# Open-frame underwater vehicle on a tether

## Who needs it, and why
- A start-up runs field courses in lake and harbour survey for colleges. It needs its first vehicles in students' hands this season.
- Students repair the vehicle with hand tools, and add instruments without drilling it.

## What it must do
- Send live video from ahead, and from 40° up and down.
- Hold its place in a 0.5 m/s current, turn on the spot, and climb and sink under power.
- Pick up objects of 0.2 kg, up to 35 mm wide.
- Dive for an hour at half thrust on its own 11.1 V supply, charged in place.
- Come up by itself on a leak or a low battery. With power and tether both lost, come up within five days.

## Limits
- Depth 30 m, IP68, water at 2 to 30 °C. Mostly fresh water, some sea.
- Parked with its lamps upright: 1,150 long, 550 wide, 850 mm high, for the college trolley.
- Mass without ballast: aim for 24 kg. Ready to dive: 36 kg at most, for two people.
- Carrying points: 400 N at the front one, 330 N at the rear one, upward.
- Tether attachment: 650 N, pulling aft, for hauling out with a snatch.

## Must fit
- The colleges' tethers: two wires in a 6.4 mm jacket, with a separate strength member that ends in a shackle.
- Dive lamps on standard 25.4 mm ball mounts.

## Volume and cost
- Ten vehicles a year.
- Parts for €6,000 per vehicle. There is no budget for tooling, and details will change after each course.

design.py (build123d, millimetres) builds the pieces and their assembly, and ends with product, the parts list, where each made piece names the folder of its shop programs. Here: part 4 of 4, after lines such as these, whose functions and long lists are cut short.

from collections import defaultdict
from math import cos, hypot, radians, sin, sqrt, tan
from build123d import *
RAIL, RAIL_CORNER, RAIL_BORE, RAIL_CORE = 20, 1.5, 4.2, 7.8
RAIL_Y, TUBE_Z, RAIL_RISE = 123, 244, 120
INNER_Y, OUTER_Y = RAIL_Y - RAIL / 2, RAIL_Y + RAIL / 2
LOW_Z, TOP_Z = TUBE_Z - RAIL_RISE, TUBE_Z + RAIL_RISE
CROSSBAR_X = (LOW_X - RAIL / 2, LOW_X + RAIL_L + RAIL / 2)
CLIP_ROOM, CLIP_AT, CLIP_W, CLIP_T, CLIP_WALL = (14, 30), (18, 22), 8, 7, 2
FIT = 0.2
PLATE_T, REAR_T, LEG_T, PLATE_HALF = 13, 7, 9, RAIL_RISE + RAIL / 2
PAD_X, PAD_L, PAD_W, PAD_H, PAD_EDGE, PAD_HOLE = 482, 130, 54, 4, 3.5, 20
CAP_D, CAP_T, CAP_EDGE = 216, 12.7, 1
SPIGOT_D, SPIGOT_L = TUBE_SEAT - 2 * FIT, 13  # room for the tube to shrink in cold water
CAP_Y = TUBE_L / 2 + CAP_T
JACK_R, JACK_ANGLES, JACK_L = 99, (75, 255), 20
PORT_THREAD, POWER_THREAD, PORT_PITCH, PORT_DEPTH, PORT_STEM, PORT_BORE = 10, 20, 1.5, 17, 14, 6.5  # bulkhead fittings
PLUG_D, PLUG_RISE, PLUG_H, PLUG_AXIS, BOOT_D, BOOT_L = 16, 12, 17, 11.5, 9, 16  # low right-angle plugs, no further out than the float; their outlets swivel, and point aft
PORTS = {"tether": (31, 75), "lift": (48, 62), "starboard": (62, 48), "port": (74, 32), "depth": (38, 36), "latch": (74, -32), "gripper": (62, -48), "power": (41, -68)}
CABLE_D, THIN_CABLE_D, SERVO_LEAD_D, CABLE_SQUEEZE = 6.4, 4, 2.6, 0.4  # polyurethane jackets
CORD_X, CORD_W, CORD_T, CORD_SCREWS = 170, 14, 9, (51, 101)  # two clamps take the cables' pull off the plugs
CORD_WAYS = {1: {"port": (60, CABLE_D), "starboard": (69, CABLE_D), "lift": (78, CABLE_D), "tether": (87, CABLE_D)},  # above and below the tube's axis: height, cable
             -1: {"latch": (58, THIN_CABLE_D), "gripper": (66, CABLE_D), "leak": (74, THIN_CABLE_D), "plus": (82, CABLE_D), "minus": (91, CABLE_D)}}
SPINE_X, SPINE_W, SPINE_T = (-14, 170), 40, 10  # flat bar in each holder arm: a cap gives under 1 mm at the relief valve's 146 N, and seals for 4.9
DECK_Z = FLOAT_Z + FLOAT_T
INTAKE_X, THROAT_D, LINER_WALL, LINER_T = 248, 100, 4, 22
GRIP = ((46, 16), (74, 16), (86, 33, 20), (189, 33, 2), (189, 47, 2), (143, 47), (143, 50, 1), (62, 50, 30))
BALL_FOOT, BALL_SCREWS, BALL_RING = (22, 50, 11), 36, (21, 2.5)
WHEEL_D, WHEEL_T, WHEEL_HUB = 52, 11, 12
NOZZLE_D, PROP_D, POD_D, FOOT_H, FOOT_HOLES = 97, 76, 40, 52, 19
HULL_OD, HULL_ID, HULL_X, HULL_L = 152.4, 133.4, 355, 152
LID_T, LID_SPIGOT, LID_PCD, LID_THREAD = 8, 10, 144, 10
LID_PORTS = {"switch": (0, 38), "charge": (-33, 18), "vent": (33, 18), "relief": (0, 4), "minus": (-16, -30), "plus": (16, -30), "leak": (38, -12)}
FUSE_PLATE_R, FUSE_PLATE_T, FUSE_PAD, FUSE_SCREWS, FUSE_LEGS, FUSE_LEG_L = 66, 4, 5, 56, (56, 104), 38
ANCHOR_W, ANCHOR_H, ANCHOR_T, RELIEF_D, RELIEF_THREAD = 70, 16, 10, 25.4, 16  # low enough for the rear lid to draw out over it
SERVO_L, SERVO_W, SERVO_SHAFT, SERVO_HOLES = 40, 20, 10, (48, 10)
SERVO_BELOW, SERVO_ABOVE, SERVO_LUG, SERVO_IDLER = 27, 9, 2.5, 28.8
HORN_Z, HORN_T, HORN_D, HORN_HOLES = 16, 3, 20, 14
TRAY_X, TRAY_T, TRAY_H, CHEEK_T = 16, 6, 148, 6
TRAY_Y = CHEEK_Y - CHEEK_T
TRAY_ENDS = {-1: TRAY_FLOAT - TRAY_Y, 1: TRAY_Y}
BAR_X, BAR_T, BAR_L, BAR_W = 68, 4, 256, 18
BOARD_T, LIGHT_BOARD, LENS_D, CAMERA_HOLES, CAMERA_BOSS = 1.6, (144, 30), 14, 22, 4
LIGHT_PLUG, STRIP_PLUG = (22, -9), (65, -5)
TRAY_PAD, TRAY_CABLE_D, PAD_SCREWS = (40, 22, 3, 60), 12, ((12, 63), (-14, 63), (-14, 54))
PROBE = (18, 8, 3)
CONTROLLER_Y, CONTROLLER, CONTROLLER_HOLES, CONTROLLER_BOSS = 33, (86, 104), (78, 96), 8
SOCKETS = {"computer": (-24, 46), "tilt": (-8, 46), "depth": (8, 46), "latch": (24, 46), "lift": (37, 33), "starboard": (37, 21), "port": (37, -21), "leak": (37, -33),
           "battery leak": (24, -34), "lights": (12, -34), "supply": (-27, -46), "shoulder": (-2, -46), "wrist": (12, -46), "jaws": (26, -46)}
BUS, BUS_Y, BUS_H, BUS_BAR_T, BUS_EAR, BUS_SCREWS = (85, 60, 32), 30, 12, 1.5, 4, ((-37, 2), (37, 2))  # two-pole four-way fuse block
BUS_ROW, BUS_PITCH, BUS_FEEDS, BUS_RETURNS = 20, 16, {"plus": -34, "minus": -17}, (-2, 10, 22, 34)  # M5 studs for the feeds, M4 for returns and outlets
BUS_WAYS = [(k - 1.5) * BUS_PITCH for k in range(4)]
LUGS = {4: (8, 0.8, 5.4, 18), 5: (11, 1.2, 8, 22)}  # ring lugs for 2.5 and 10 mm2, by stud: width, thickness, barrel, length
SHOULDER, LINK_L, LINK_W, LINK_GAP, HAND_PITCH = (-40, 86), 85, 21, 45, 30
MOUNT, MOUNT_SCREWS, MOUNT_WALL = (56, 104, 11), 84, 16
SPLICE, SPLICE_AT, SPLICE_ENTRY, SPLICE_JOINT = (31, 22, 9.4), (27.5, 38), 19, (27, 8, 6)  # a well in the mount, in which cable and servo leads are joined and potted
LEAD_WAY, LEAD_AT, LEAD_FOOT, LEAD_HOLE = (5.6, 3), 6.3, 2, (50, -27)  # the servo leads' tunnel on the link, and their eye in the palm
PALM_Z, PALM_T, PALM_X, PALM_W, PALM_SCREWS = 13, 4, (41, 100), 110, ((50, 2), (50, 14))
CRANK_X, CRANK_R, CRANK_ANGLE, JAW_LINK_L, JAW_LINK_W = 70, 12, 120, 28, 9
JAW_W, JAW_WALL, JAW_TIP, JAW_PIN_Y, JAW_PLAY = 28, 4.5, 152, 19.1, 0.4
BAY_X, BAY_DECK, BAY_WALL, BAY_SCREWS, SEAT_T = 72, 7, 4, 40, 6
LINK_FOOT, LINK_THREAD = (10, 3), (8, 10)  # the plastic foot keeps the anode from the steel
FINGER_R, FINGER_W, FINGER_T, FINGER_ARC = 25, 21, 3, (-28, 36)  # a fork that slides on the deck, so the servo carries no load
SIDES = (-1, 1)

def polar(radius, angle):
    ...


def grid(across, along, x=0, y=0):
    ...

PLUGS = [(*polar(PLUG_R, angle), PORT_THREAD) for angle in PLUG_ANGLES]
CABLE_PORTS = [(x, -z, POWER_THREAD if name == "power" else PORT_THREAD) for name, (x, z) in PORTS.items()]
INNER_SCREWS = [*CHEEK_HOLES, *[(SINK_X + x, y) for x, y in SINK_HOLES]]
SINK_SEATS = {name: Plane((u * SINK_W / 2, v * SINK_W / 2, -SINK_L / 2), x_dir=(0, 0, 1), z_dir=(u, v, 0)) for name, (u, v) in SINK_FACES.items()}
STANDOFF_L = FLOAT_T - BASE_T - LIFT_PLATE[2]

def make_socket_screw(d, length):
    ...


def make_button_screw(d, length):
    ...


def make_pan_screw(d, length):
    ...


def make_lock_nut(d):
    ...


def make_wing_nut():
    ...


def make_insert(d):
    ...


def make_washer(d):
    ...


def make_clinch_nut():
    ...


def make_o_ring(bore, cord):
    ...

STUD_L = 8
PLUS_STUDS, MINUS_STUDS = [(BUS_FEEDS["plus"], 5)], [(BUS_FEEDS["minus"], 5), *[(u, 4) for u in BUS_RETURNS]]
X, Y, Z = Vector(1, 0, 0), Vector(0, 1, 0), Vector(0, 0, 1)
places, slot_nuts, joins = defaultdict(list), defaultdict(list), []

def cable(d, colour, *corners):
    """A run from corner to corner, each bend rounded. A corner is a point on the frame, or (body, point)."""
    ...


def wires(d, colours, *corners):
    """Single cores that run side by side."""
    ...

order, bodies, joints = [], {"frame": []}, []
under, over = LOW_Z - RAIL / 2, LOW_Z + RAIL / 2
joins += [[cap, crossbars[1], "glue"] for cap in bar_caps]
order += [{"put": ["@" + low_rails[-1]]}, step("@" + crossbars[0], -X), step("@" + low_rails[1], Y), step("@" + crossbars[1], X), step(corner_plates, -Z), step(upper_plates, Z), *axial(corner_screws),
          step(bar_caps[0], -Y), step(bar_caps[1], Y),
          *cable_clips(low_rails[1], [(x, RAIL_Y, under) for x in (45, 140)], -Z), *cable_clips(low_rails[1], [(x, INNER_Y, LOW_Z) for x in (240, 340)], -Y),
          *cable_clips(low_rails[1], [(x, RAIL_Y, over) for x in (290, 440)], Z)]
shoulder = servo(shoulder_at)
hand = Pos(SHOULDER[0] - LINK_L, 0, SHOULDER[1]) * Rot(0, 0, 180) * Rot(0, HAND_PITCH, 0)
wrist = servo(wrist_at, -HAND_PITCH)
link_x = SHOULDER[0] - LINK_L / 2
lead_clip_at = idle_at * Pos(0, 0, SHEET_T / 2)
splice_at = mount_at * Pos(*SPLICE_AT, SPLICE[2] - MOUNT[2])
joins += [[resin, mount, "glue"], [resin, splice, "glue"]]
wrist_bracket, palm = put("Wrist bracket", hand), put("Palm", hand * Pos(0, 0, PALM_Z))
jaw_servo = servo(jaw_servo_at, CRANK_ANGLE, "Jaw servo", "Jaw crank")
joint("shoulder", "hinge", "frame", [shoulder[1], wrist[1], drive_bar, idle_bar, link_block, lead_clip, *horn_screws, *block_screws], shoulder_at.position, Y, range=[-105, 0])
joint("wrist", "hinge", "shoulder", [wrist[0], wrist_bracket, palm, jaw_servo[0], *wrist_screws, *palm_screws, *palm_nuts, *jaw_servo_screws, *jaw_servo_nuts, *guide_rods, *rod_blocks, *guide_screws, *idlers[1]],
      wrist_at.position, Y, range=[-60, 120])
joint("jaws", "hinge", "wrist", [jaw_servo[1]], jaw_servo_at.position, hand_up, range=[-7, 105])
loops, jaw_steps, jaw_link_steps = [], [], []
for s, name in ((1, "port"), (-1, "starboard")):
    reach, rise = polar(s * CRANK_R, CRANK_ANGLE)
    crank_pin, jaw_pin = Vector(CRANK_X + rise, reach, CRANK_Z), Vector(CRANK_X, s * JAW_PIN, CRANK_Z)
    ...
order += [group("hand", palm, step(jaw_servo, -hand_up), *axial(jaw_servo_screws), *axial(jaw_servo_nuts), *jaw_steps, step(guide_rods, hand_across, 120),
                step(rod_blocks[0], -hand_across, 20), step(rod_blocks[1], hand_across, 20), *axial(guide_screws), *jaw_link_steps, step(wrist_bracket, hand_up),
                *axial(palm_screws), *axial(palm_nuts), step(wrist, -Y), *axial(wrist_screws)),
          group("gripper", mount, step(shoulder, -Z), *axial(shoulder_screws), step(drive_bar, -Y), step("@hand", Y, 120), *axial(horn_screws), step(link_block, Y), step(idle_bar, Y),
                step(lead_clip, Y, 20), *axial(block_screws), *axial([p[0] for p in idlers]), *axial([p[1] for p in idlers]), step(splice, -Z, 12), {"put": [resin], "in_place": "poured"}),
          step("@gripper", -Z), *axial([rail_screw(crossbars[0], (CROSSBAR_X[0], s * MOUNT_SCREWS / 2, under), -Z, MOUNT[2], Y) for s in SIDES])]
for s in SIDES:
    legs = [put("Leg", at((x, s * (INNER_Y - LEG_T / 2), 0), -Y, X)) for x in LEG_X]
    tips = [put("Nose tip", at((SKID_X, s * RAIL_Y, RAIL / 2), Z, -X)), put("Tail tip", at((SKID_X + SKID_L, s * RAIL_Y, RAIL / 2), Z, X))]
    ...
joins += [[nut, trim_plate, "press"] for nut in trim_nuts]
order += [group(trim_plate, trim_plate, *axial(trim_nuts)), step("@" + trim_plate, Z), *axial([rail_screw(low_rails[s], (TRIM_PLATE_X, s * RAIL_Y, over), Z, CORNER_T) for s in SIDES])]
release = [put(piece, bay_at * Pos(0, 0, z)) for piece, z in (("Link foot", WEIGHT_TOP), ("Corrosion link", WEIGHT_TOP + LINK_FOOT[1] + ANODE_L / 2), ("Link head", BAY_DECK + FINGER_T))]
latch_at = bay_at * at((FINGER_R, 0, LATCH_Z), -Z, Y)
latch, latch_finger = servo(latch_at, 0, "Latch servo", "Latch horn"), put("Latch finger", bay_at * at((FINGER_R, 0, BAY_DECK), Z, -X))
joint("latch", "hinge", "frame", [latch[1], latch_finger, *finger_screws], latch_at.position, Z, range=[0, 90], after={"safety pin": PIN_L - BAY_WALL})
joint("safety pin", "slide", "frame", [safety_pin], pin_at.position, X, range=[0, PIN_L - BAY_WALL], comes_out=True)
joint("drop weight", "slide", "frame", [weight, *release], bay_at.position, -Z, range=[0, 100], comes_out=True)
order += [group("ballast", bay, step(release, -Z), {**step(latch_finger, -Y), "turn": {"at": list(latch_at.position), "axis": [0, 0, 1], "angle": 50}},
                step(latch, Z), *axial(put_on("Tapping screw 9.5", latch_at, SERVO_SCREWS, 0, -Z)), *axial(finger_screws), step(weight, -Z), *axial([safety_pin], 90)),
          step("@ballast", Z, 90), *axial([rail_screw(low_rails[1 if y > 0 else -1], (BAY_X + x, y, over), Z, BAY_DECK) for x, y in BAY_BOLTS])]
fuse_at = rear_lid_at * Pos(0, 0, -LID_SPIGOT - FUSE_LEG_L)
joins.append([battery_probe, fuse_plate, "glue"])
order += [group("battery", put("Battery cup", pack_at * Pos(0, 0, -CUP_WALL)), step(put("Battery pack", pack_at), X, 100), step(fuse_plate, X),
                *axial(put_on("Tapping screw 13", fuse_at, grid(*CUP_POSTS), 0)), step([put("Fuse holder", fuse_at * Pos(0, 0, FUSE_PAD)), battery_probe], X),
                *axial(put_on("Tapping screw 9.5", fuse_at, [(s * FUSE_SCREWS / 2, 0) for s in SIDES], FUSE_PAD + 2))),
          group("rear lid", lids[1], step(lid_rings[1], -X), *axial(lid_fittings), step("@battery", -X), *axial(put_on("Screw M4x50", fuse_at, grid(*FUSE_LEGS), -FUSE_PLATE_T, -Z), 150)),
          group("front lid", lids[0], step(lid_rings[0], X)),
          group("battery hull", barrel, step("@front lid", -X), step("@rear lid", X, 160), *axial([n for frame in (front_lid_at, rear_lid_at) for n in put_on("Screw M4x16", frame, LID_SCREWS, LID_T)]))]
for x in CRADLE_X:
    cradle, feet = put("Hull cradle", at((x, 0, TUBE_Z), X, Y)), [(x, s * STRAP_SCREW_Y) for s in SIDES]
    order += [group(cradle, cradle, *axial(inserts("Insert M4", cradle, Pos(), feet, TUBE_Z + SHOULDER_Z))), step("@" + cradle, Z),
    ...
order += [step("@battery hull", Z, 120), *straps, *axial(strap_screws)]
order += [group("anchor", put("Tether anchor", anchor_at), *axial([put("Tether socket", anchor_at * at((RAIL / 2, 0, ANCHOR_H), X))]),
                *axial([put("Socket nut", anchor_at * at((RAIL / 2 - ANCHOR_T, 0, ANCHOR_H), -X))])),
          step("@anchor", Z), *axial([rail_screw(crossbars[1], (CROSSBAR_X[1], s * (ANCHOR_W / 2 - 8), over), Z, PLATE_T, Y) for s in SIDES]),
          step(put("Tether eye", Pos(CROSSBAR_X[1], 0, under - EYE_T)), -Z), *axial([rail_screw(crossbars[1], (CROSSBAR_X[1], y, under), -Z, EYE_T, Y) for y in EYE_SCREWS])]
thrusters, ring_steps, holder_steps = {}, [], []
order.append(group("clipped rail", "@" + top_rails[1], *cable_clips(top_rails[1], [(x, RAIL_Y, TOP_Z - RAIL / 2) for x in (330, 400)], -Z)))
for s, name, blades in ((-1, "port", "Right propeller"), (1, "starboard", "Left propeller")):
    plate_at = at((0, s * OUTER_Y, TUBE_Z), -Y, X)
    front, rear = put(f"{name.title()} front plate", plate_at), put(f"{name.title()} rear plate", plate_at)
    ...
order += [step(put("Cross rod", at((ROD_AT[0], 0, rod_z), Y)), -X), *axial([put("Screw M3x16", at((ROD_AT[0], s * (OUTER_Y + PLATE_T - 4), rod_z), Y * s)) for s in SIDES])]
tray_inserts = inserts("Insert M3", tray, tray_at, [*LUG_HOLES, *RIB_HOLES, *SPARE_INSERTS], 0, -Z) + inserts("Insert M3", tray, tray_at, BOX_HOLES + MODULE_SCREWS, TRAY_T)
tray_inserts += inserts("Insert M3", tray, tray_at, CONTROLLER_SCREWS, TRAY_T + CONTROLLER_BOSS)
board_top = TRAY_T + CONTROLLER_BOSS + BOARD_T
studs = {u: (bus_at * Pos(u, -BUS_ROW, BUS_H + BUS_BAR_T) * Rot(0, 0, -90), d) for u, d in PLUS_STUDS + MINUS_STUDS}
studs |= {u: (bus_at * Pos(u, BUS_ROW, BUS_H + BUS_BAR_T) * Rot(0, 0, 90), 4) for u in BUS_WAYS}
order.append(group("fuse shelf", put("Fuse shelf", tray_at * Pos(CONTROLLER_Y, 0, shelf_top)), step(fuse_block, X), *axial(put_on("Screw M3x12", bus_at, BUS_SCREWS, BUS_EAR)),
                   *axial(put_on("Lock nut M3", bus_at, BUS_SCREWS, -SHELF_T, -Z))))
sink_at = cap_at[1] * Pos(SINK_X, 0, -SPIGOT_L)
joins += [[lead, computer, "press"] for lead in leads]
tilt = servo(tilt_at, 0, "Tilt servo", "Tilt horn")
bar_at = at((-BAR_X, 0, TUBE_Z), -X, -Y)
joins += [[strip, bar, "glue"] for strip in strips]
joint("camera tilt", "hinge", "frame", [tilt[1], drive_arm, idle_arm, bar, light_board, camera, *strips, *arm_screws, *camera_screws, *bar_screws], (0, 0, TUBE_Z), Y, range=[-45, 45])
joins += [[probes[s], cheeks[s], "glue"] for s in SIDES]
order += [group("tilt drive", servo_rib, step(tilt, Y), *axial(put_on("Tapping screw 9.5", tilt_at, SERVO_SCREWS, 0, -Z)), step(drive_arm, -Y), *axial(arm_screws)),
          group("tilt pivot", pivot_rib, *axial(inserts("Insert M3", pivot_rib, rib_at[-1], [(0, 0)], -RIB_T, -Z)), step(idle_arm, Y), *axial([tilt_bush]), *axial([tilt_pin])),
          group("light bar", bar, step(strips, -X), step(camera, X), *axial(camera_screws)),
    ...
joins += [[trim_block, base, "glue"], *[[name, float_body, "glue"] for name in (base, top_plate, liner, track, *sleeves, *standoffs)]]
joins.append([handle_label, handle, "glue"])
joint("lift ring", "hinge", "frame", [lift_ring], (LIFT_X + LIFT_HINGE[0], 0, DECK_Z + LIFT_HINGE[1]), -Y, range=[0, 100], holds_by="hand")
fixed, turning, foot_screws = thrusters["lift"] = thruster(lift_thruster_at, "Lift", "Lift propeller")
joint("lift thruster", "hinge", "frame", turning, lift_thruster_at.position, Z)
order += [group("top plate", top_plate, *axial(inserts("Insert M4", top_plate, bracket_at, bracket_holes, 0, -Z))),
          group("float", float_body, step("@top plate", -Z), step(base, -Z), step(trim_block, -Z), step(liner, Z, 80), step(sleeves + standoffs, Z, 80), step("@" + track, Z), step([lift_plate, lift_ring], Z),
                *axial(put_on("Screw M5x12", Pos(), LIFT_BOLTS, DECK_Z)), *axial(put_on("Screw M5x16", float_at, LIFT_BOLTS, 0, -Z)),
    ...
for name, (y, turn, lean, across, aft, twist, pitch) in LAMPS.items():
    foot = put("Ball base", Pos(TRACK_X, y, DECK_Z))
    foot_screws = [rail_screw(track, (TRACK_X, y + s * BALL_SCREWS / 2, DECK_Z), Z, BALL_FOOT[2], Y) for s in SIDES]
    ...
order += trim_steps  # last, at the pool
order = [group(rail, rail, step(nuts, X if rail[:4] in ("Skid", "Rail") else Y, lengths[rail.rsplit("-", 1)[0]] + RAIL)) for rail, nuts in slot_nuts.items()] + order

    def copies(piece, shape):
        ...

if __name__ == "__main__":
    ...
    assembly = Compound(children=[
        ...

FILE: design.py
        *copies("Screw M5x55", make_socket_screw(5, 55)),  # Screw M5x55
        *copies("Screw M5x80", make_socket_screw(5, 80)),  # Screw M5x80
        *copies("Screw M4x8", make_button_screw(4, 8)),  # Screw M4x8
        *copies("Screw M4x16", make_socket_screw(4, 16)),  # Screw M4x16
        *copies("Screw M4x20", make_socket_screw(4, 20)),  # Screw M4x20
        *copies("Screw M4x50", make_socket_screw(4, 50)),  # Screw M4x50
        *copies("Screw M4x70", make_socket_screw(4, 70)),  # Screw M4x70
        *copies("Jacking screw", make_socket_screw(4, JACK_L)),  # Jacking screw
        *copies("Screw M3x6", make_button_screw(3, 6)),  # Screw M3x6
        *copies("Screw M3x8", make_button_screw(3, 8)),  # Screw M3x8
        *copies("Screw M3x12", make_socket_screw(3, 12)),  # Screw M3x12
        *copies("Screw M3x16", make_socket_screw(3, 16)),  # Screw M3x16
        *copies("Screw M3x30", make_socket_screw(3, 30)),  # Screw M3x30
        *copies("Screw M3x50", make_socket_screw(3, 50)),  # Screw M3x50
        *copies("Holder screw", make_socket_screw(8, 20)),  # Holder screw
        *copies("Clamp bolt", make_button_screw(6, 50)),  # Clamp bolt
        *copies("Head bolt", make_button_screw(6, 35)),  # Head bolt
        *copies("Washer M5", make_washer(5)),  # Washer M5
        *copies("Washer M6", make_washer(6)),  # Washer M6
        *copies("Tapping screw 6.5", make_pan_screw(2.9, 6.5)),  # Tapping screw 6.5
        *copies("Tapping screw 9.5", make_pan_screw(2.9, 9.5)),  # Tapping screw 9.5
        *copies("Tapping screw 13", make_pan_screw(2.9, 13)),  # Tapping screw 13
        *copies("Camera screw", make_pan_screw(2.2, 6.5)),  # Camera screw
        *copies("Pad screw", make_pan_screw(2.2, 6.5)),  # Pad screw
        *copies("Lock nut M3", make_lock_nut(3)),  # Lock nut M3
        *copies("Lock nut M4", make_lock_nut(4)),  # Lock nut M4
        *copies("Lock nut M5", make_lock_nut(5)),  # Lock nut M5
        *copies("Clinch nut M5", make_clinch_nut()),  # Clinch nut M5
        *copies("Wing nut", make_wing_nut()),  # Wing nut
        *copies("Insert M3", make_insert(3)),  # Insert M3
        *copies("Insert M4", make_insert(4)),  # Insert M4
        *copies("Lid ring", make_o_ring(130, 2.5)),  # Lid ring
        *copies("Ball ring", make_o_ring(*BALL_RING)),  # Ball ring
    ])

    def inside(name, corner, dx=0, dz=0):
        """The last two points of a run to a connector's pins, inside the starboard cap."""
        x, z = PORTS[name]
        return [(x + dx, y, TUBE_Z + z + dz) for y in (corner, CAP_Y - PORT_STEM)]

    def outside(core, aft, name=None, dz=0):
        """The first four points of a run from a plug: aft from its boot, over the cap's rim, through its way in a cable clamp, and on to its first bend."""
        (x, z), row = PORTS[name or core], 1 if core in CORD_WAYS[1] else -1
        height, d = CORD_WAYS[row][core]
        boot = x + BOOT_L + (PLUG_D - PORT_THREAD + (POWER_THREAD if name == "power" else PORT_THREAD)) / 2
        return [*[(u, CAP_Y + PLUG_AXIS, TUBE_Z + z + dz) for u in (boot, CAP_D / 2 + 4)],
                *[(u, OUTER_Y + PLATE_T + (d - CABLE_SQUEEZE) / 2, TUBE_Z + row * height) for u in (CORD_X - 18, aft)]]

    def through_lid(name, *xs):
        y, z = LID_PORTS[name]
        return [(x, y, TUBE_Z + z) for x in xs]

    def socket(name, rise=0):
        u, v = SOCKETS[name]
        return (TRAY_X + board_top + rise, CONTROLLER_Y + u, TUBE_Z + v)

    def plugged(name, rise=11):
        return [socket(name), socket(name, rise)]

    def lug(u, reach, aside=0):
        """The first two points of a core that is crimped into the ring lug at u on the fuse block."""
        frame, d = studs[u]
        return [tuple((frame * Pos(LUGS[d][3] + along, aside, LUGS[d][2] / 2 + FIT)).position) for along in (0, reach)]

    def driver(name, *point):
        """A point on a speed controller; its x runs toward the cap."""
        return tuple((sink_at * SINK_SEATS[name].location * Pos(point)).position)

    def on_hand(*point):
        return ("wrist", (hand * Pos(point)).position)

    def on_bar(*point):
        return ("camera tilt", (bar_at * Pos(point)).position)

    def along_link(dz):
        """A servo lead from the splice, past the shoulder's axis and through the lead clip, to the wrist's axis."""
        y, z = lead_clip_at.position.Y + LEAD_WAY[1] / 2, SHOULDER[1] - LEAD_AT + dz
        return [(SHOULDER[0] + 13 - 2 * dz, 40, splice_z), (SHOULDER[0] + 11 - 2 * dz, 38, SHOULDER[1] + 2 + dz), ("shoulder", (SHOULDER[0] - 8, 33, SHOULDER[1] - 2 + dz)),
                *[("shoulder", (link_x + u, y, z)) for u in (20, -20)]]

    def to_thruster(s):
        return [(PAD_X, s * y, z) for y, z in ((104, 310), (104, TUBE_Z), (OUTER_Y + REAR_T + PAD_H + FOOT_H - POD_D / 2, TUBE_Z))]

    # Supply: the pack gives 11.1 V and 80 A. Its protection board cuts off all drives when the switch on the rear lid, reached from the open stern, is turned off.
    # It is charged in place, through the capped socket. Through the 70 A fuse two 10 mm2 cores and one two-pole plug feed the fuse block; all loads at their peak take 60 A.
    # Every cable leaves the main hull by a right-angle plug, so that cap and tray draw out, and is clamped to the side plate within 120 mm; only the three thrusters' plugs are alike.
    # 11.1 V rail: three 30 A speed controllers, each behind a 25 A fuse on 2.5 mm2 cores, with three 2.5 mm2 phases to its thruster (17 A peak aft, 22 A for lift).
    # The 7.5 A fuse feeds the controller board and the tether adapter. The board switches 0.3 A to the light board and its strips.
    # Arm rail: a 5 V 5 A converter behind its own fuse feeds only the gripper's three servos, 1.4 A each when stalled. Their potentiometers are inside them.
    # One jacketed cable takes supply and three pulses to the gripper's mount, where the servos' jacketed leads are soldered to it on a terminal, and potted.
    # Logic rail: a second converter, 5 V 3 A, feeds computer and camera (0.7 A), tilt servo, depth sensor and, through a resettable fuse and a plug of its own, the latch servo (1.4 A).
    # The board gives all throttle and servo pulses, and reads the pack's voltage, depth, attitude and the leak probes in the bilge of both hulls.
    # On the board, latch, lights and depth sensor have locking plugs of another series; plugs that are alike have the same pin-out.
    # Stop: on loss of the tether link all throttles go to neutral; under water, the first drops of a leak or a low pack turn the latch and drop the weight.
    # With all power lost, the vehicle is hauled in by the tether's eye; failing that, the timed release parts at its neck and frees the weight.
    # Before a dive both hulls are pumped down by 0.3 bar through their vent plugs, which draws the caps home and tests the seals. The torches have their own cells.
    # The tether ends at its socket
    camera_hole, light_face, splice_z = TUBE_Z - TRAY_PAD[3], BAR_T + BOARD_T, splice_at.position.Z - SPLICE_JOINT[2]
    high, low, inner, slung = TOP_Z - RAIL / 2 - CLIP_AT[1], over + CLIP_AT[1], INNER_Y - CLIP_AT[1], under - CLIP_AT[1]
    entry_x, entry_z, latch_x, latch_z = CROSSBAR_X[0] + SPLICE_ENTRY, under - MOUNT[2] / 2, BAY_X + FINGER_R, latch_at.position.Z + SERVO_BELOW - 4
    stems, pack_face = HULL_X + HULL_L + LID_T - PORT_STEM, fuse_at.position.X - FUSE_PLATE_T
    POWER, SIGNAL, SERVO_LEAD, PHASES = ("red", "black"), ("white", "black"), ("white", "red", "black"), ("blue", "green", "white")
    SIGNAL_WAYS = {"lift": [], "starboard": [(43, 86, 274), (72, 86, 272)], "port": [(43, 84, 214)]}
    cables = [
        # Outside the hulls
        cable(CABLE_D, "red", *outside("plus", 214, "power", 1), (262, RAIL_Y + 3.3, low), (562, RAIL_Y + 3.3, low), *through_lid("plus", 552, 472), (472, 16, 236)),
        cable(CABLE_D, "black", *outside("minus", 194, "power", -6), (238, RAIL_Y - 3.3, low), (548, RAIL_Y - 3.3, low), (552, 30, 176), *through_lid("minus", 552, pack_face)),
        cable(THIN_CABLE_D, "grey", *outside("leak", 226, "power", 7), (270, RAIL_Y, low + 5), (536, RAIL_Y, low + 5), *through_lid("leak", 540, 486), (476, 20, 204), (476, 0, 184), (462, 0, 184)),
        cable(CABLE_D, "black", *outside("lift", 214), (254, 80, 336), (254, 19, 336)),
        cable(CABLE_D, "black", *outside("starboard", 246), (290, RAIL_Y + 3.3, high), (446, RAIL_Y + 3.3, high), *to_thruster(1)),
        cable(CABLE_D, "black", *outside("port", 216), (262, RAIL_Y - 3.3, 310), (310, RAIL_Y - 3.3, high), (380, RAIL_Y - 3.3, high), (380, -80, high), (440, -80, high), *to_thruster(-1)),
        cable(CABLE_D, "yellow", *outside("tether", 204), (212, inner, 331), (216, inner, LOW_Z), (500, inner, LOW_Z), (536, 0, over + ANCHOR_H), (574, 0, over + ANCHOR_H)),
        cable(THIN_CABLE_D, "red", *outside("latch", 197), (190, 60, latch_z), (latch_x, 60, latch_z), (latch_x, SERVO_L - SERVO_SHAFT, latch_z)),
        cable(CABLE_D, "black", *outside("gripper", 204), (206, 102, 178), (206, 102, slung), (172, RAIL_Y, slung), (entry_x, RAIL_Y, slung), (entry_x, 72, entry_z), (entry_x, SPLICE_AT[1] + SPLICE_JOINT[1] / 2, entry_z)),
        cable(SERVO_LEAD_D, "black", (-7, 38, splice_z), (-1, 38, SHOULDER[1]), (1, 15, SHOULDER[1]), (SHOULDER[0] + SERVO_L - SERVO_SHAFT, 15, SHOULDER[1])),
        cable(SERVO_LEAD_D, "black", *along_link(-1.4), on_hand(4, -34, -5), on_hand(44, -34, -5), on_hand(44, -14, -2), on_hand(SERVO_L - SERVO_SHAFT, -14, -2)),
        cable(SERVO_LEAD_D, "black", *along_link(1.4), on_hand(2, -35, 0), on_hand(*LEAD_HOLE, 1), on_hand(*LEAD_HOLE, 30), on_hand(52, -46, 33), on_hand(CRANK_X, -46, 33), on_hand(CRANK_X, -30, 33)),
        # In the battery hull
        cable(CABLE_D, "red", (pack_face, -16, 273), (475, -16, 273), (475, -16, 252)),
        *wires(1.4, SIGNAL, *through_lid("switch", stems, 486), (472, 14, 272), (pack_face, 14, 272)),
        *wires(1.8, POWER, *through_lid("charge", stems, 486), (472, -33, 270), (pack_face, -33, 270)),
        # In the main hull
        cable(CABLE_D, "red", *lug(BUS_FEEDS["plus"], 18), (42, 26, 170), *inside("power", 100, -3.4)),
        cable(CABLE_D, "black", *lug(BUS_FEEDS["minus"], 17), (50, 52, 176), *inside("power", 100, 3.4)),
        *wires(2.6, PHASES, driver("lift", 8, 0, 9), driver("lift", 0, 0, 24), *inside("lift", 116)),
        *wires(2.6, PHASES, driver("starboard", 2, 0, 9), (87, 108, 250), (80, 102, 278), *inside("starboard", 112)),
        *wires(2.6, PHASES, driver("port", 8, 0, 9), (56, 120, 206), (86, 122, 220), (86, 120, 258), *inside("port", 120)),
        cable(3.4, "red", *lug(BUS_WAYS[3], 11), (74, 77, 293), driver("starboard", -32, 4, 7), driver("starboard", -17, 4, 7)),
        cable(3.4, "red", *lug(BUS_WAYS[2], 12), (58, 76, 299), driver("port", -33, 6, 7), driver("port", -17, 6, 7)),
        cable(3.4, "red", *lug(BUS_WAYS[1], 12), (52, 48, 302), (46, 80, 302), driver("lift", -29, 6, 7), driver("lift", -17, 6, 7)),
        cable(3.4, "black", *lug(BUS_RETURNS[2], 12), (74, 77, 195), driver("starboard", -32, -4, 7), driver("starboard", -17, -4, 7)),
        cable(3.4, "black", *lug(BUS_RETURNS[1], 13), (62, 76, 189), driver("lift", -33, -10, 7), driver("lift", -17, -10, 7)),
        cable(3.4, "black", *lug(BUS_RETURNS[0], 12), (54, 50, 188), (46, 80, 190), driver("port", -29, -6, 7), driver("port", -17, -6, 7)),
        cable(2, "red", *lug(BUS_WAYS[0], 7, 0.9), (62, -16, 289), (62, -16, 202), socket("supply", 28), socket("supply")),
        cable(1.4, "red", *lug(BUS_WAYS[0], 13, -0.9), (50, -36, 299), (36, -38, 298)),
        cable(2, "black", *lug(BUS_RETURNS[3], 7, -0.9), (55, 58, 201), (52, 26, 201), Vector(socket("supply", 12)) + Y * 3, Vector(socket("supply")) + Y * 3),
        cable(1.4, "black", *lug(BUS_RETURNS[3], 5, 0.9), (60, 66, 202), (59, 54, 206), (59, -19, 206), (66, -19, 216), (66, -19, 284), (50, -40, 295), (36, -42, 298)),
        *wires(1.6, ("yellow", "yellow"), (36, -30, 304), (44, -30, 304), (40, 10, 316), *inside("tether", 110)),
        *[core for name in SINK_SEATS for core in wires(1, SIGNAL, *plugged(name), *SIGNAL_WAYS[name], driver(name, -22, 9, 13), driver(name, -12, 9, 9))],
        *wires(1, SERVO_LEAD, *plugged("latch", 7), (37, 64, 282), (35, 82, 270), (27, 92, 250), (27, 100, 212), (54, 124, 202), *inside("latch", 128)),
        *[core for k, name in enumerate(("shoulder", "wrist", "jaws"), -1) for core in wires(1, SERVO_LEAD, *plugged(name, 8 - 2 * k), *[(40 - 3 * k, y, 187) for y in (66, 84)], *inside("gripper", 120, -1.6 * k, 1.6 * k))],
        *wires(1, SERVO_LEAD, *plugged("tilt"), (38, 40, 304), (30, 80, 302), (28, 112, 280), (29, 125, 252), (8, 125, 250), (2, 110, 204), (0, 90, 200), (0, 90, 214)),
        *wires(1, (*POWER, "white", "green"), *plugged("depth", 13), (44, 62, 283), *inside("depth", 100)),
        *wires(1, SIGNAL, *plugged("battery leak", 6), (36, 84, 204), *inside("power", 116, 0, 6)),
        *wires(1, SIGNAL, *plugged("leak", 6), (30, 92, 196), (27, 104, 164), (6, 120, 156), (6, TRAY_Y - PROBE[2], 156)),
        *wires(1, SIGNAL, (9, TRAY_Y - PROBE[2], 157), (19, 120, 167), (19, -120, 167), (9, TRAY_ENDS[-1] + PROBE[2], 157)),
        *wires(1, (*POWER, "white", "green"), *plugged("computer"), (43, 0, 282), (44, -18, 280), (58, -21, 254), (59, -46, 254), (60, -52, 268), (55, -52, 268.5)),
        cable(3, "blue", (56, -126, 252), (70, -126, 252), (68, -126, 284), (62, -106, 296), (40, -86, 302), (30, -59.5, 302)),
        cable(3, "black", (54.5, -23, 235), (69, -23, 235), (58, -23, 204), (38, -16, 190), (34, -3, camera_hole), (-6, -3, camera_hole), (-14, -26, 206),
              ("camera tilt", (-34, -14, 232)), on_bar(0, -9, -24), on_bar(0, -9, -10)),
        *wires(1.2, ("black", "black"), *plugged("lights", 14), (42, 20, 189), (34, 3, camera_hole), (-8, 3, camera_hole), (-22, 20, 200),
               ("camera tilt", (-52, -6, 214)), on_bar(LIGHT_PLUG[0], -28, light_face + 2), on_bar(*LIGHT_PLUG, light_face + 1)),
        *[cable(1, "white", on_bar(s * STRIP_PLUG[0], STRIP_PLUG[1], light_face + 0.5), on_bar(s * 71, v, light_face + 1.5), on_bar(s * 74, v, BAR_T + 1))
          for s in SIDES for v in (-6.5, -2, 2, 6.5)],
    ]

    def thread(d, pitch, start, end, male=False):
        return {"male": male, "d": d, "pitch": pitch, "from": list(start), "to": list(end)}

    def cap_threads(ports, inner_screws=()):
        return [*[thread(size, PORT_PITCH, (x, y, CAP_T), (x, y, CAP_T - PORT_DEPTH)) for x, y, size in ports], *[thread(4, 0.7, (*polar(JACK_R, a), CAP_T), (*polar(JACK_R, a), 0)) for a in JACK_ANGLES],
                *[thread(4, 0.7, (x, y, -SPIGOT_L), (x, y, LID_THREAD + 2 - SPIGOT_L)) for x, y in inner_screws]]

    def horn_threads(spacing):
        return [thread(3, 0.5, (s * spacing / 2, 0, HORN_Z), (s * spacing / 2, 0, HORN_Z - HORN_T)) for s in SIDES]

    def stud_threads(studs, v=0, base=0):
        return [thread(d, {4: 0.7, 5: 0.8}[d], (u, v, base + BUS_BAR_T), (u, v, base + BUS_BAR_T + STUD_L), True) for u, d in studs]

    def made(folder, material, finish, **more):
        return {"folder": folder, "material": material, "finish": finish, **more}

    def unit(name, material, finish, grams, *threads):
        return {"bought": name, "material": material, "finish": finish, "grams": grams, **({"threads": list(threads)} if threads else {})}

    def fastener(name):
        return {"bought": name, "material": "stainless steel 316", "finish": "stainless steel"}

    def drive(name, by, rated, peak, speed):
        return {"joint": name, "by": by, "rated": rated, "peak": peak, "speed": speed}

    THRUSTER, LIFT_THRUSTER = (f"flooded brushless thruster motor 12 V {watts} W with 76 mm propeller" for watts in (150, 200))  # 23 N and 35 N
    FOOT_THREADS = [thread(3, 0.5, (FOOT_H, y, z), (FOOT_H - 7, y, z)) for y, z in grid(FOOT_HOLES, FOOT_HOLES)]
    TILT_SERVO = "servo 5 V 0.6 N m with round horn"
    CONNECTOR = "keyed underwater bulkhead connector M{} with O-ring and low right-angle locking plug, {}"
    POWER_PINS = CONNECTOR.format(POWER_THREAD, "two pins 80 A and two signal pins")
    TWO_PIN, THREE_PIN, FOUR_PIN, SIX_PIN = (CONNECTOR.format(PORT_THREAD, pins) for pins in ("two pins 5 A", "three pins 30 A", "four pins 5 A", "six pins 5 A"))
    SERVO = "waterproof double-shaft servo 5 V 1.5 N m with round horn and jacketed lead"
    JAW_SERVO = "waterproof servo 5 V 1.5 N m with two-armed horn and jacketed lead"
    LATCH_SERVO = "waterproof servo 5 V 1.5 N m with round horn and 4 mm jacketed lead"
    FUSE_BLOCK = "two-pole fuse block 80 A with three 25 A and one 7.5 A mini blade fuses"
    # A new one is screwed in for each day's diving; in sea water the grade with the thicker neck
    RELEASE = "galvanic timed release, 3 days in fresh water, 100 N, with necked anode, stainless head and insulating M8 foot"
    SPONGE = "self-adhesive EPDM sponge strip 14 x 3"
    CLAMP, TORCH, LIFT_RING = "25.4 mm dive-arm ball clamp", "dive torch with its own cells, 91 m", "flush lift ring 90 x 76"
    PORT_MALE, POWER_MALE, PLUG_MALE = (thread(size, PORT_PITCH, (0, 0, 0), (0, 0, -stem), True) for size, stem in ((PORT_THREAD, PORT_STEM), (POWER_THREAD, PORT_STEM), (PORT_THREAD, 12)))
    IDLER = thread(3, 0.5, (0, 0, -SERVO_IDLER), (0, 0, 7 - SERVO_IDLER))
    STAINLESS, ALUMINIUM, BLACK, ANODISED = "stainless steel 316", "aluminium 6061-T6", "black plastic", "#1c1c1c anodised aluminium"

    product = {
        "name": "TimROV scout-class underwater vehicle",
        "yearly": 10,
        # A bought part is one solid, named by its chief material; machine screws have a nylon locking patch, which isn't drawn
        "pieces": {
            "Skid": made("skid", "aluminium 6063-T6", "aluminium"),
            "Rail": made("rail", "aluminium 6063-T6", "aluminium"),
            "Crossbar": made("crossbar", "aluminium 6063-T6", "aluminium"),
            "Lamp track": made("lamp_track", "aluminium 6063-T6", "#e3c81e paint"),
            "Corner plate": made("corner_plate", "aluminium 5052-H32", "aluminium"),
            "Cable clip": made("cable_clip", "PETG", "black plastic"),
            "Upper cable clamp": made("upper_cable_clamp", "PETG", "black plastic"),
            "Lower cable clamp": made("lower_cable_clamp", "PETG", "black plastic"),
            "Cross rod": made("cross_rod", "stainless steel 316", "stainless steel"),
            "Port front plate": made("port_front_plate", "PA12", "#e3c81e plastic"),
            "Starboard front plate": made("starboard_front_plate", "PA12", "#e3c81e plastic"),
            "Front ring": made("front_ring", "PA12", "#e3c81e plastic"),
            "Port rear plate": made("port_rear_plate", "PA12", "#e3c81e plastic"),
            "Starboard rear plate": made("starboard_rear_plate", "PA12", "#e3c81e plastic"),
            "Leg": made("leg", "PETG", "#1a5fc4 plastic"),
            "Nose tip": made("nose_tip", "PA12", "#1a5fc4 plastic"),
            "Tail tip": made("tail_tip", "PA12", "#1a5fc4 plastic"),
            "Crossbar cap": made("crossbar_cap", "PA12", "#1a5fc4 plastic"),
            "Main tube": made("main_tube", "acrylic", "clear"),
            "Port cap": made("port_cap", "aluminium 6061-T6", "#9c2a22 anodised aluminium", threads=cap_threads(PLUGS)),
            "Starboard cap": made("starboard_cap", "aluminium 6061-T6", "#9c2a22 anodised aluminium", threads=cap_threads(CABLE_PORTS, INNER_SCREWS)),
            "Heat sink": made("heat_sink", "aluminium 6061-T6", "aluminium"),
            "Adapter ring": made("adapter_ring", "PA12", "#1a5fc4 plastic"),
            "Holder block": made("holder_block", "PETG", "#1a5fc4 plastic"),
            "Holder arm": made("holder_arm", "PA12", "#1a5fc4 plastic"),
            "Holder spine": made("holder_spine", "aluminium 6061-T6", "aluminium", threads=[thread(8, 1.25, (0, 0, 0), (0, 0, SPINE_T))]),
            "Tie rod": made("tie_rod", "aluminium 6061-T6", "aluminium"),
            "Float": made("float", "syntactic epoxy foam 0.6 g/cm3", "#e3c81e paint"),
            "Float base": made("float_base", "plywood", "#e3c81e paint"),
            "Trim block": made("trim_block", "closed-cell subsea foam 0.16 g/cm3", "black plastic"),
            "Top plate": made("top_plate", "PA12", "#1a5fc4 plastic"),
            "Intake liner": made("intake_liner", "PA12", "#123f86 plastic"),
            "Handle": made("handle", "PA12", "#123f86 plastic"),
            "Bolt sleeve": made("bolt_sleeve", "PVC", "grey plastic"),
            "Torch bracket": made("torch_bracket", "PETG", "black plastic"),
            "Thruster bracket": made("thruster_bracket", "PETG", "#1a5fc4 plastic"),
            "Hull barrel": made("hull_barrel", "aluminium 6061-T6", "#1c1c1c anodised aluminium"),
            "Front lid": made("front_lid", "aluminium 6061-T6", "#1c1c1c anodised aluminium"),
            "Rear lid": made("rear_lid", "aluminium 6061-T6", "#1c1c1c anodised aluminium"),
            "Battery cup": made("battery_cup", "PETG", "black plastic"),
            "Fuse plate": made("fuse_plate", "PETG", "black plastic"),
            "Hull cradle": made("hull_cradle", "PA12", "#1a5fc4 plastic"),
            "Hull strap": made("hull_strap", "stainless steel 316", "stainless steel"),
            "Tether anchor": made("tether_anchor", "PETG", "#1a5fc4 plastic"),
            "Tether eye": made("tether_eye", "stainless steel 316", "stainless steel"),
            "Ballast bay": made("ballast_bay", "PA12", "#1a5fc4 plastic"),
            "Latch finger": made("latch_finger", "aluminium 5052-H32", "#1c1c1c anodised aluminium"),
            "Drop weight": made("drop_weight", "mild steel S235", "dark grey paint"),
            "Trim weight": made("trim_weight", "mild steel S235", "dark grey paint"),
            "Trim plate": made("trim_plate", "aluminium 5052-H32", "aluminium"),
            "Tray": made("tray", "PA12", "black plastic"),
            "Tray cheek": made("tray_cheek", "PETG", "black plastic"),
            "Servo rib": made("servo_rib", "PETG", "black plastic"),
            "Pivot rib": made("pivot_rib", "PETG", "black plastic"),
            "Drive arm": made("drive_arm", "PETG", "black plastic"),
            "Idle arm": made("idle_arm", "PETG", "black plastic"),
            "Light bar": made("light_bar", "PA12", "black plastic"),
            "Light board": made("light_board", "FR4", "white plastic"),
            "Controller board": made("controller_board", "FR4", "green plastic"),
            "Fuse shelf": made("fuse_shelf", "PETG", "black plastic"),
            "Computer box": made("computer_box", "PETG", "black plastic"),
            "Box lid": made("box_lid", "PETG", "black plastic"),
            "Gripper mount": made("gripper_mount", "PETG", "#1a5fc4 plastic"),
            "Drive bar": made("drive_bar", "aluminium 5052-H32", "#1c1c1c anodised aluminium"),
            "Idle bar": made("idle_bar", "aluminium 5052-H32", "#1c1c1c anodised aluminium"),
            "Link block": made("link_block", "PETG", "black plastic"),
            "Lead clip": made("lead_clip", "PETG", "black plastic"),
            "Pivot bush": made("pivot_bush", "acetal (POM)", "black plastic"),
            "Wrist bracket": made("wrist_bracket", "aluminium 5052-H32", "#1c1c1c anodised aluminium"),
            "Palm": made("palm", "PA12", "black plastic"),
            "Rod block": made("rod_block", "PA12", "black plastic"),
            "Guide rod": made("guide_rod", "stainless steel 316", "stainless steel"),
            "Port jaw": made("port_jaw", "PA12", "black plastic"),
            "Starboard jaw": made("starboard_jaw", "PA12", "black plastic"),
            "Jaw link": made("jaw_link", "aluminium 5052-H32", "#1c1c1c anodised aluminium"),
            "Thruster nozzle": unit(THRUSTER, "PC", BLACK, 130, *FOOT_THREADS),
            "Thruster base": unit(THRUSTER, "PC", BLACK, 50),
            "Thruster stator": unit(THRUSTER, "electrical steel M270-35A", "green paint", 40),
            "Thruster bearing": unit(THRUSTER, "acetal (POM)", "white plastic", 0.2),
            "Thruster rotor": unit(THRUSTER, STAINLESS, "stainless steel", 70),
            "Right propeller": unit(THRUSTER, "PC", "#1a5fc4 plastic", 14),
            "Left propeller": unit(THRUSTER, "PC", "#1a5fc4 plastic", 14),
            "Lift nozzle": unit(LIFT_THRUSTER, "PC", BLACK, 130, *FOOT_THREADS),
            "Lift base": unit(LIFT_THRUSTER, "PC", BLACK, 50),
            "Lift stator": unit(LIFT_THRUSTER, "electrical steel M270-35A", "green paint", 40),
            "Lift bearing": unit(LIFT_THRUSTER, "acetal (POM)", "white plastic", 0.2),
            "Lift rotor": unit(LIFT_THRUSTER, STAINLESS, "stainless steel", 84),
            "Lift propeller": unit(LIFT_THRUSTER, "PC", "#1a5fc4 plastic", 14),
            "Tilt servo": unit(TILT_SERVO, "PA6-GF30", BLACK, 42),
            "Tilt horn": unit(TILT_SERVO, ALUMINIUM, ANODISED, 4, *horn_threads(HORN_HOLES)),
            "Servo": unit(SERVO, "PA6-GF30", BLACK, 56, IDLER),
            "Servo horn": unit(SERVO, ALUMINIUM, ANODISED, 4, *horn_threads(HORN_HOLES)),
            "Jaw servo": unit(JAW_SERVO, "PA6-GF30", BLACK, 56),
            "Jaw crank": unit(JAW_SERVO, ALUMINIUM, ANODISED, 4, *horn_threads(2 * CRANK_R)),
            "Latch servo": unit(LATCH_SERVO, "PA6-GF30", BLACK, 56),
            "Latch horn": unit(LATCH_SERVO, ALUMINIUM, ANODISED, 4, *horn_threads(HORN_HOLES)),
            "Splice connector": unit("five-way solder terminal connector 5 A", "brass C260", "brass", 2),
            "Splice resin": unit("polyurethane potting resin", "TPU", BLACK, 6),
            "Ring standoff": unit("round spacer M5 x 50, female both ends", ALUMINIUM, "aluminium", 8, thread(5, 0.8, (0, 0, 0), (0, 0, 15)), thread(5, 0.8, (0, 0, STANDOFF_L), (0, 0, STANDOFF_L - 15))),
            "Ball base": unit("25.4 mm dive-arm ball base", ALUMINIUM, BLACK, 55),
            "Clamp plate": unit(CLAMP + " plate", ALUMINIUM, BLACK, 18),
            "Handwheel": unit("spoked handwheel 52 mm, M6", ALUMINIUM, BLACK, 45, thread(6, 1, (0, 0, 0), (0, 0, WHEEL_HUB + WHEEL_T))),

            "Lamp arm": unit("perforated dive strobe arm, 25.4 mm ball to YS blade", ALUMINIUM, BLACK, 70),
            "Torch": unit(TORCH, "ABS", BLACK, 235),
            "Torch reflector": unit(TORCH, "PC", "chrome", 8),
            "Lift plate": unit(LIFT_RING, STAINLESS, "#123f86 paint", 120),
            "Lift ring": unit(LIFT_RING, STAINLESS, "#123f86 paint", 30),
            "Square ring": unit("square-section seal ring AS568-263, 183.7 bore x 3.4, NBR 50 Shore A, fitted with silicone grease", "rubber NBR", "black rubber", 8),
            "Strap pad": unit(SPONGE, "foam", "black rubber", 2),
            "Ring lining": unit(SPONGE, "foam", "black rubber", 5),
            "Jaw pad": unit("self-adhesive NBR strip 10 x 2", "rubber NBR", "black rubber", 0.5),
            "Handle label": unit("engraved warning label 38 x 18, 'Two people: lift here and at the ring'", "PVC", "yellow plastic", 1),
            "Safety pin": unit("detent pin 5 x 75 with pull ring", STAINLESS, "stainless steel", 16),
            "Corrosion link": unit(RELEASE, "magnesium AZ31", "aluminium", 0.4),
            "Link head": unit(RELEASE, STAINLESS, "stainless steel", 5),
            "Link foot": unit(RELEASE, "acetal (POM)", "white plastic", 1, thread(LINK_THREAD[0], 1.25, (0, 0, 0), (0, 0, -LINK_THREAD[1]), True)),
            "Penetrator": unit("potted cable penetrator M10 with O-ring", ALUMINIUM, ANODISED, 6, PORT_MALE),  # the resin round its cable isn't drawn
            "Power socket": unit(POWER_PINS, STAINLESS, "stainless steel", 60, POWER_MALE),
            "Power plug": unit(POWER_PINS, "PA6-GF30", BLACK, 30),
            "Two-pin socket": unit(TWO_PIN, STAINLESS, "stainless steel", 14, PORT_MALE),
            "Two-pin plug": unit(TWO_PIN, "PA6-GF30", "yellow plastic", 6),
            "Three-pin socket": unit(THREE_PIN, STAINLESS, "stainless steel", 14, PORT_MALE),
            "Three-pin plug": unit(THREE_PIN, "PA6-GF30", BLACK, 6),
            "Gripper socket": unit(SIX_PIN, STAINLESS, "stainless steel", 14, PORT_MALE),
            "Gripper plug": unit(SIX_PIN, "PA6-GF30", BLACK, 6),
            "Latch socket": unit(FOUR_PIN, STAINLESS, "stainless steel", 14, PORT_MALE),
            "Latch plug": unit(FOUR_PIN, "PA6-GF30", "red plastic", 6),
            "Charge socket": unit("two-pin charging socket 12.6 V 5 A with fuse, blocking diode and sealing cap, M10 with O-ring", ALUMINIUM, ANODISED, 12, PORT_MALE),
            "Relief valve": unit("pressure relief valve 0.05 bar, M10 with O-ring", STAINLESS, "stainless steel", 10, PLUG_MALE),
            "Depth sensor": unit("depth and attitude sensor 30 bar, 5 V I2C, M10 with O-ring", ALUMINIUM, ANODISED, 8, PORT_MALE),
            "Battery switch": unit("sealed rotary switch M10 with O-ring", ALUMINIUM, "red plastic", 12, PORT_MALE),
            "Vent plug": unit("vent plug M10 with O-ring", STAINLESS, "stainless steel", 12, PLUG_MALE),
            "Tether socket": unit("underwater two-pin socket with 25.4 mm strain relief, M16", "PA6-GF30", BLACK, 25, thread(RELIEF_THREAD, 1.5, (0, 0, -8), (0, 0, -20), True)),
            "Socket nut": unit("lock nut M16 x 1.5", "PA6-GF30", BLACK, 2, thread(RELIEF_THREAD, 1.5, (0, 0, 0), (0, 0, 6))),
            "Slot nut": unit("roll-in T-slot nut M5 with spring ball, slot 6", STAINLESS, "stainless steel", 2, thread(5, 0.8, (0, 0, -0.8), (0, 0, -5.1))),
            "Speed controller": unit("brushless speed controller 7 to 18 V 30 A, reversing", ALUMINIUM, "#1a5fc4 plastic", 22),
            "Tether adapter": unit("two-wire powerline network adapter 12 V 2 W", "ABS", "grey plastic", 30),
            "Power bus": unit(FUSE_BLOCK, "PBT-GF30", BLACK, 90, *stud_threads([(u, 4) for u in BUS_WAYS], BUS_ROW, BUS_H)),
            "Bus bar": unit(FUSE_BLOCK, "brass C260", "brass", 14, *stud_threads(MINUS_STUDS)),
            "Feed stud": unit(FUSE_BLOCK, "brass C260", "brass", 3, *stud_threads(PLUS_STUDS)),
            "Ring lug M4": unit("tinned crimp ring lug M4 for 2.5 mm2", "copper", "zinc steel", 1),
            "Ring lug M5": unit("tinned crimp ring lug M5 for 10 mm2", "copper", "zinc steel", 3),
            "Computer": unit("single-board computer 5 V 2.5 W", "FR4", BLACK, 40),
            "USB plug": unit("angled USB-A plug", "PVC", BLACK, 7),
            "Network plug": unit("angled RJ45 plug", "PVC", "blue plastic", 6),
            "Header plug": unit("four-way crimp plug 2.54 mm", "PA6", BLACK, 0.5),
            "Camera": unit("USB camera module 5 V 1 W with M12 lens", "FR4", BLACK, 12),
            "LED strip": unit("LED strip 12 V 0.6 W", "FR4", "white plastic", 1),
            "Leak probe": unit("leak probe", "FR4", "white plastic", 1),
            "Battery pack": unit("lithium-ion pack 3S8P 11.1 V 24 Ah 80 A with protection board, thermistor and enable lead", "PVC", "#1a5fc4 plastic", 1200),
            "Fuse holder": unit("bolt-down fuse holder with 70 A fuse", "PBT-GF30", BLACK, 30),
            "Screw M5x8": fastener("ISO7380 M5x8"),
            "Screw M5x12": fastener("ISO7380 M5x12"),
            "Screw M5x14": fastener("ISO7380 M5x14"),
            "Screw M5x16": fastener("ISO7380 M5x16"),
            "Screw M5x18": fastener("ISO7380 M5x18"),
            "Front plate screw": fastener("ISO4762 M5x18"),
            "Rear plate screw": {**fastener("ISO4762 M5x12"), "finish": "blackened steel"},
            "Screw M5x35": fastener("ISO7380 M5x35"),
            "Screw M5x50": fastener("ISO7380 M5x50"),
            "Screw M5x55": fastener("ISO4762 M5x55"),
            "Screw M5x80": fastener("ISO4762 M5x80"),
            "Screw M4x8": fastener("ISO7380 M4x8"),
            "Screw M4x16": fastener("ISO4762 M4x16"),
            "Screw M4x20": fastener("ISO4762 M4x20"),
            "Screw M4x50": fastener("ISO4762 M4x50"),
            "Screw M4x70": fastener("ISO4762 M4x70"),
            "Jacking screw": fastener("ISO4762 M4x20"),
            "Screw M3x6": fastener("ISO7380 M3x6"),
            "Screw M3x8": fastener("ISO7380 M3x8"),
            "Screw M3x12": fastener("ISO4762 M3x12"),
            "Screw M3x16": fastener("ISO4762 M3x16"),
            "Screw M3x30": fastener("ISO4762 M3x30"),
            "Screw M3x50": fastener("ISO4762 M3x50"),
            "Holder screw": {"bought": "ISO4762 M8x20", "material": "stainless steel 316", "finish": "blackened steel"},
            "Clamp bolt": fastener("ISO7380 M6x50"),
            "Head bolt": fastener("ISO7380 M6x35"),
            "Washer M5": fastener("ISO7089 M5"),
            "Washer M6": fastener("ISO7089 M6"),
            "Tapping screw 6.5": fastener("TAPPING 2.9x6.5"),
            "Tapping screw 9.5": fastener("TAPPING 2.9x9.5"),
            "Tapping screw 13": fastener("TAPPING 2.9x13"),
            "Camera screw": fastener("TAPPING 2.2x6.5"),
            "Pad screw": {**fastener("TAPPING 2.2x6.5"), "finish": "blackened steel"},
            "Lock nut M3": fastener("ISO10511 M3"),
            "Lock nut M4": fastener("ISO10511 M4"),
            "Lock nut M5": fastener("ISO7040 M5"),
            "Clinch nut M5": fastener("CLINCH M5"),
            "Wing nut": fastener("DIN315 M6"),
            "Insert M3": {"bought": "INSERT M3x6"},
            "Insert M4": {"bought": "INSERT M4x8"},
            "Lid ring": {"bought": "ORING 130x2.5", "material": "rubber NBR"},
            "Ball ring": {"bought": "ORING 21x2.5", "material": "rubber NBR"},
        },
        "bodies": bodies,
        "joins": joins,
        "joints": joints,
        "loops": loops,
        "followers": [{"joint": "drop weight", "between": [release[-1], latch_finger], "toward": 1}],
        "drives": [
            *[drive(f"{name} thruster", [fixed[2], turning[0]], *((0.33, 0.4, 3800 * 6) if name == "lift" else (0.22, 0.27, 4200 * 6))) for name, (fixed, turning, _) in thrusters.items()],
            drive("camera tilt", tilt, 0.4, 0.6, 300),
            *[drive(name, by, 1.0, 1.5, 300) for name, by in (("shoulder", shoulder), ("wrist", wrist), ("jaws", jaw_servo), ("latch", latch))],
        ],
        "tools": [{"on": palm, "at": list((hand * Pos(JAW_TIP - 15, 0, PALM_Z)).position), "payload_kg": 0.2}],
        "balances": True,  # it swims
        "cables": cables,
        "order": order,
        "show": [
            {"move": {"port thruster": 1080, "starboard thruster": -1080, "lift thruster": 1080, "camera tilt": 35, "shoulder": -25, "wrist": 60}, "seconds": 1.6},
            {"light": True, "seconds": 0.4},
            {"move": {"port thruster": 1800, "starboard thruster": -1800, "lift thruster": 360, "camera tilt": -40, "jaws": 100, "shoulder": 0, "wrist": 2}, "seconds": 1.4},
            {"move": {"jaws": 0}, "seconds": 0.8},
            {"move": {"port thruster": 2880, "starboard thruster": -720, "lift thruster": 1800, "camera tilt": 0, "shoulder": -10, "wrist": 115}, "seconds": 1.8},
        ],
        "spec": {
            "size": [1006, 489, 743],
            # Ready to dive, with cables and steel weights, it weighs about what its hulls and float displace, 32.6 kg: it swims level, 0.4 kg light, and 2 kg light without the drop weight
            "grams": 23850,
            "volts": 11.1,
            "ip": 68,
            "loads": [  # carried level by lift ring and handle together, which lie on either side of its centre of mass, or hauled out by its tether with a snatch
                {"on": "Lift plate-1", "newtons": 400, "way": [0, 0, 1]},
                {"on": "Handle-1", "newtons": 330, "way": [0, 0, 1], "at": [INTAKE_X + 135, 0, DECK_Z + GRIP[3][1]]},
                {"on": "Tether eye-1", "newtons": 650, "way": [1, 0, 0]},
            ],
        },
    }
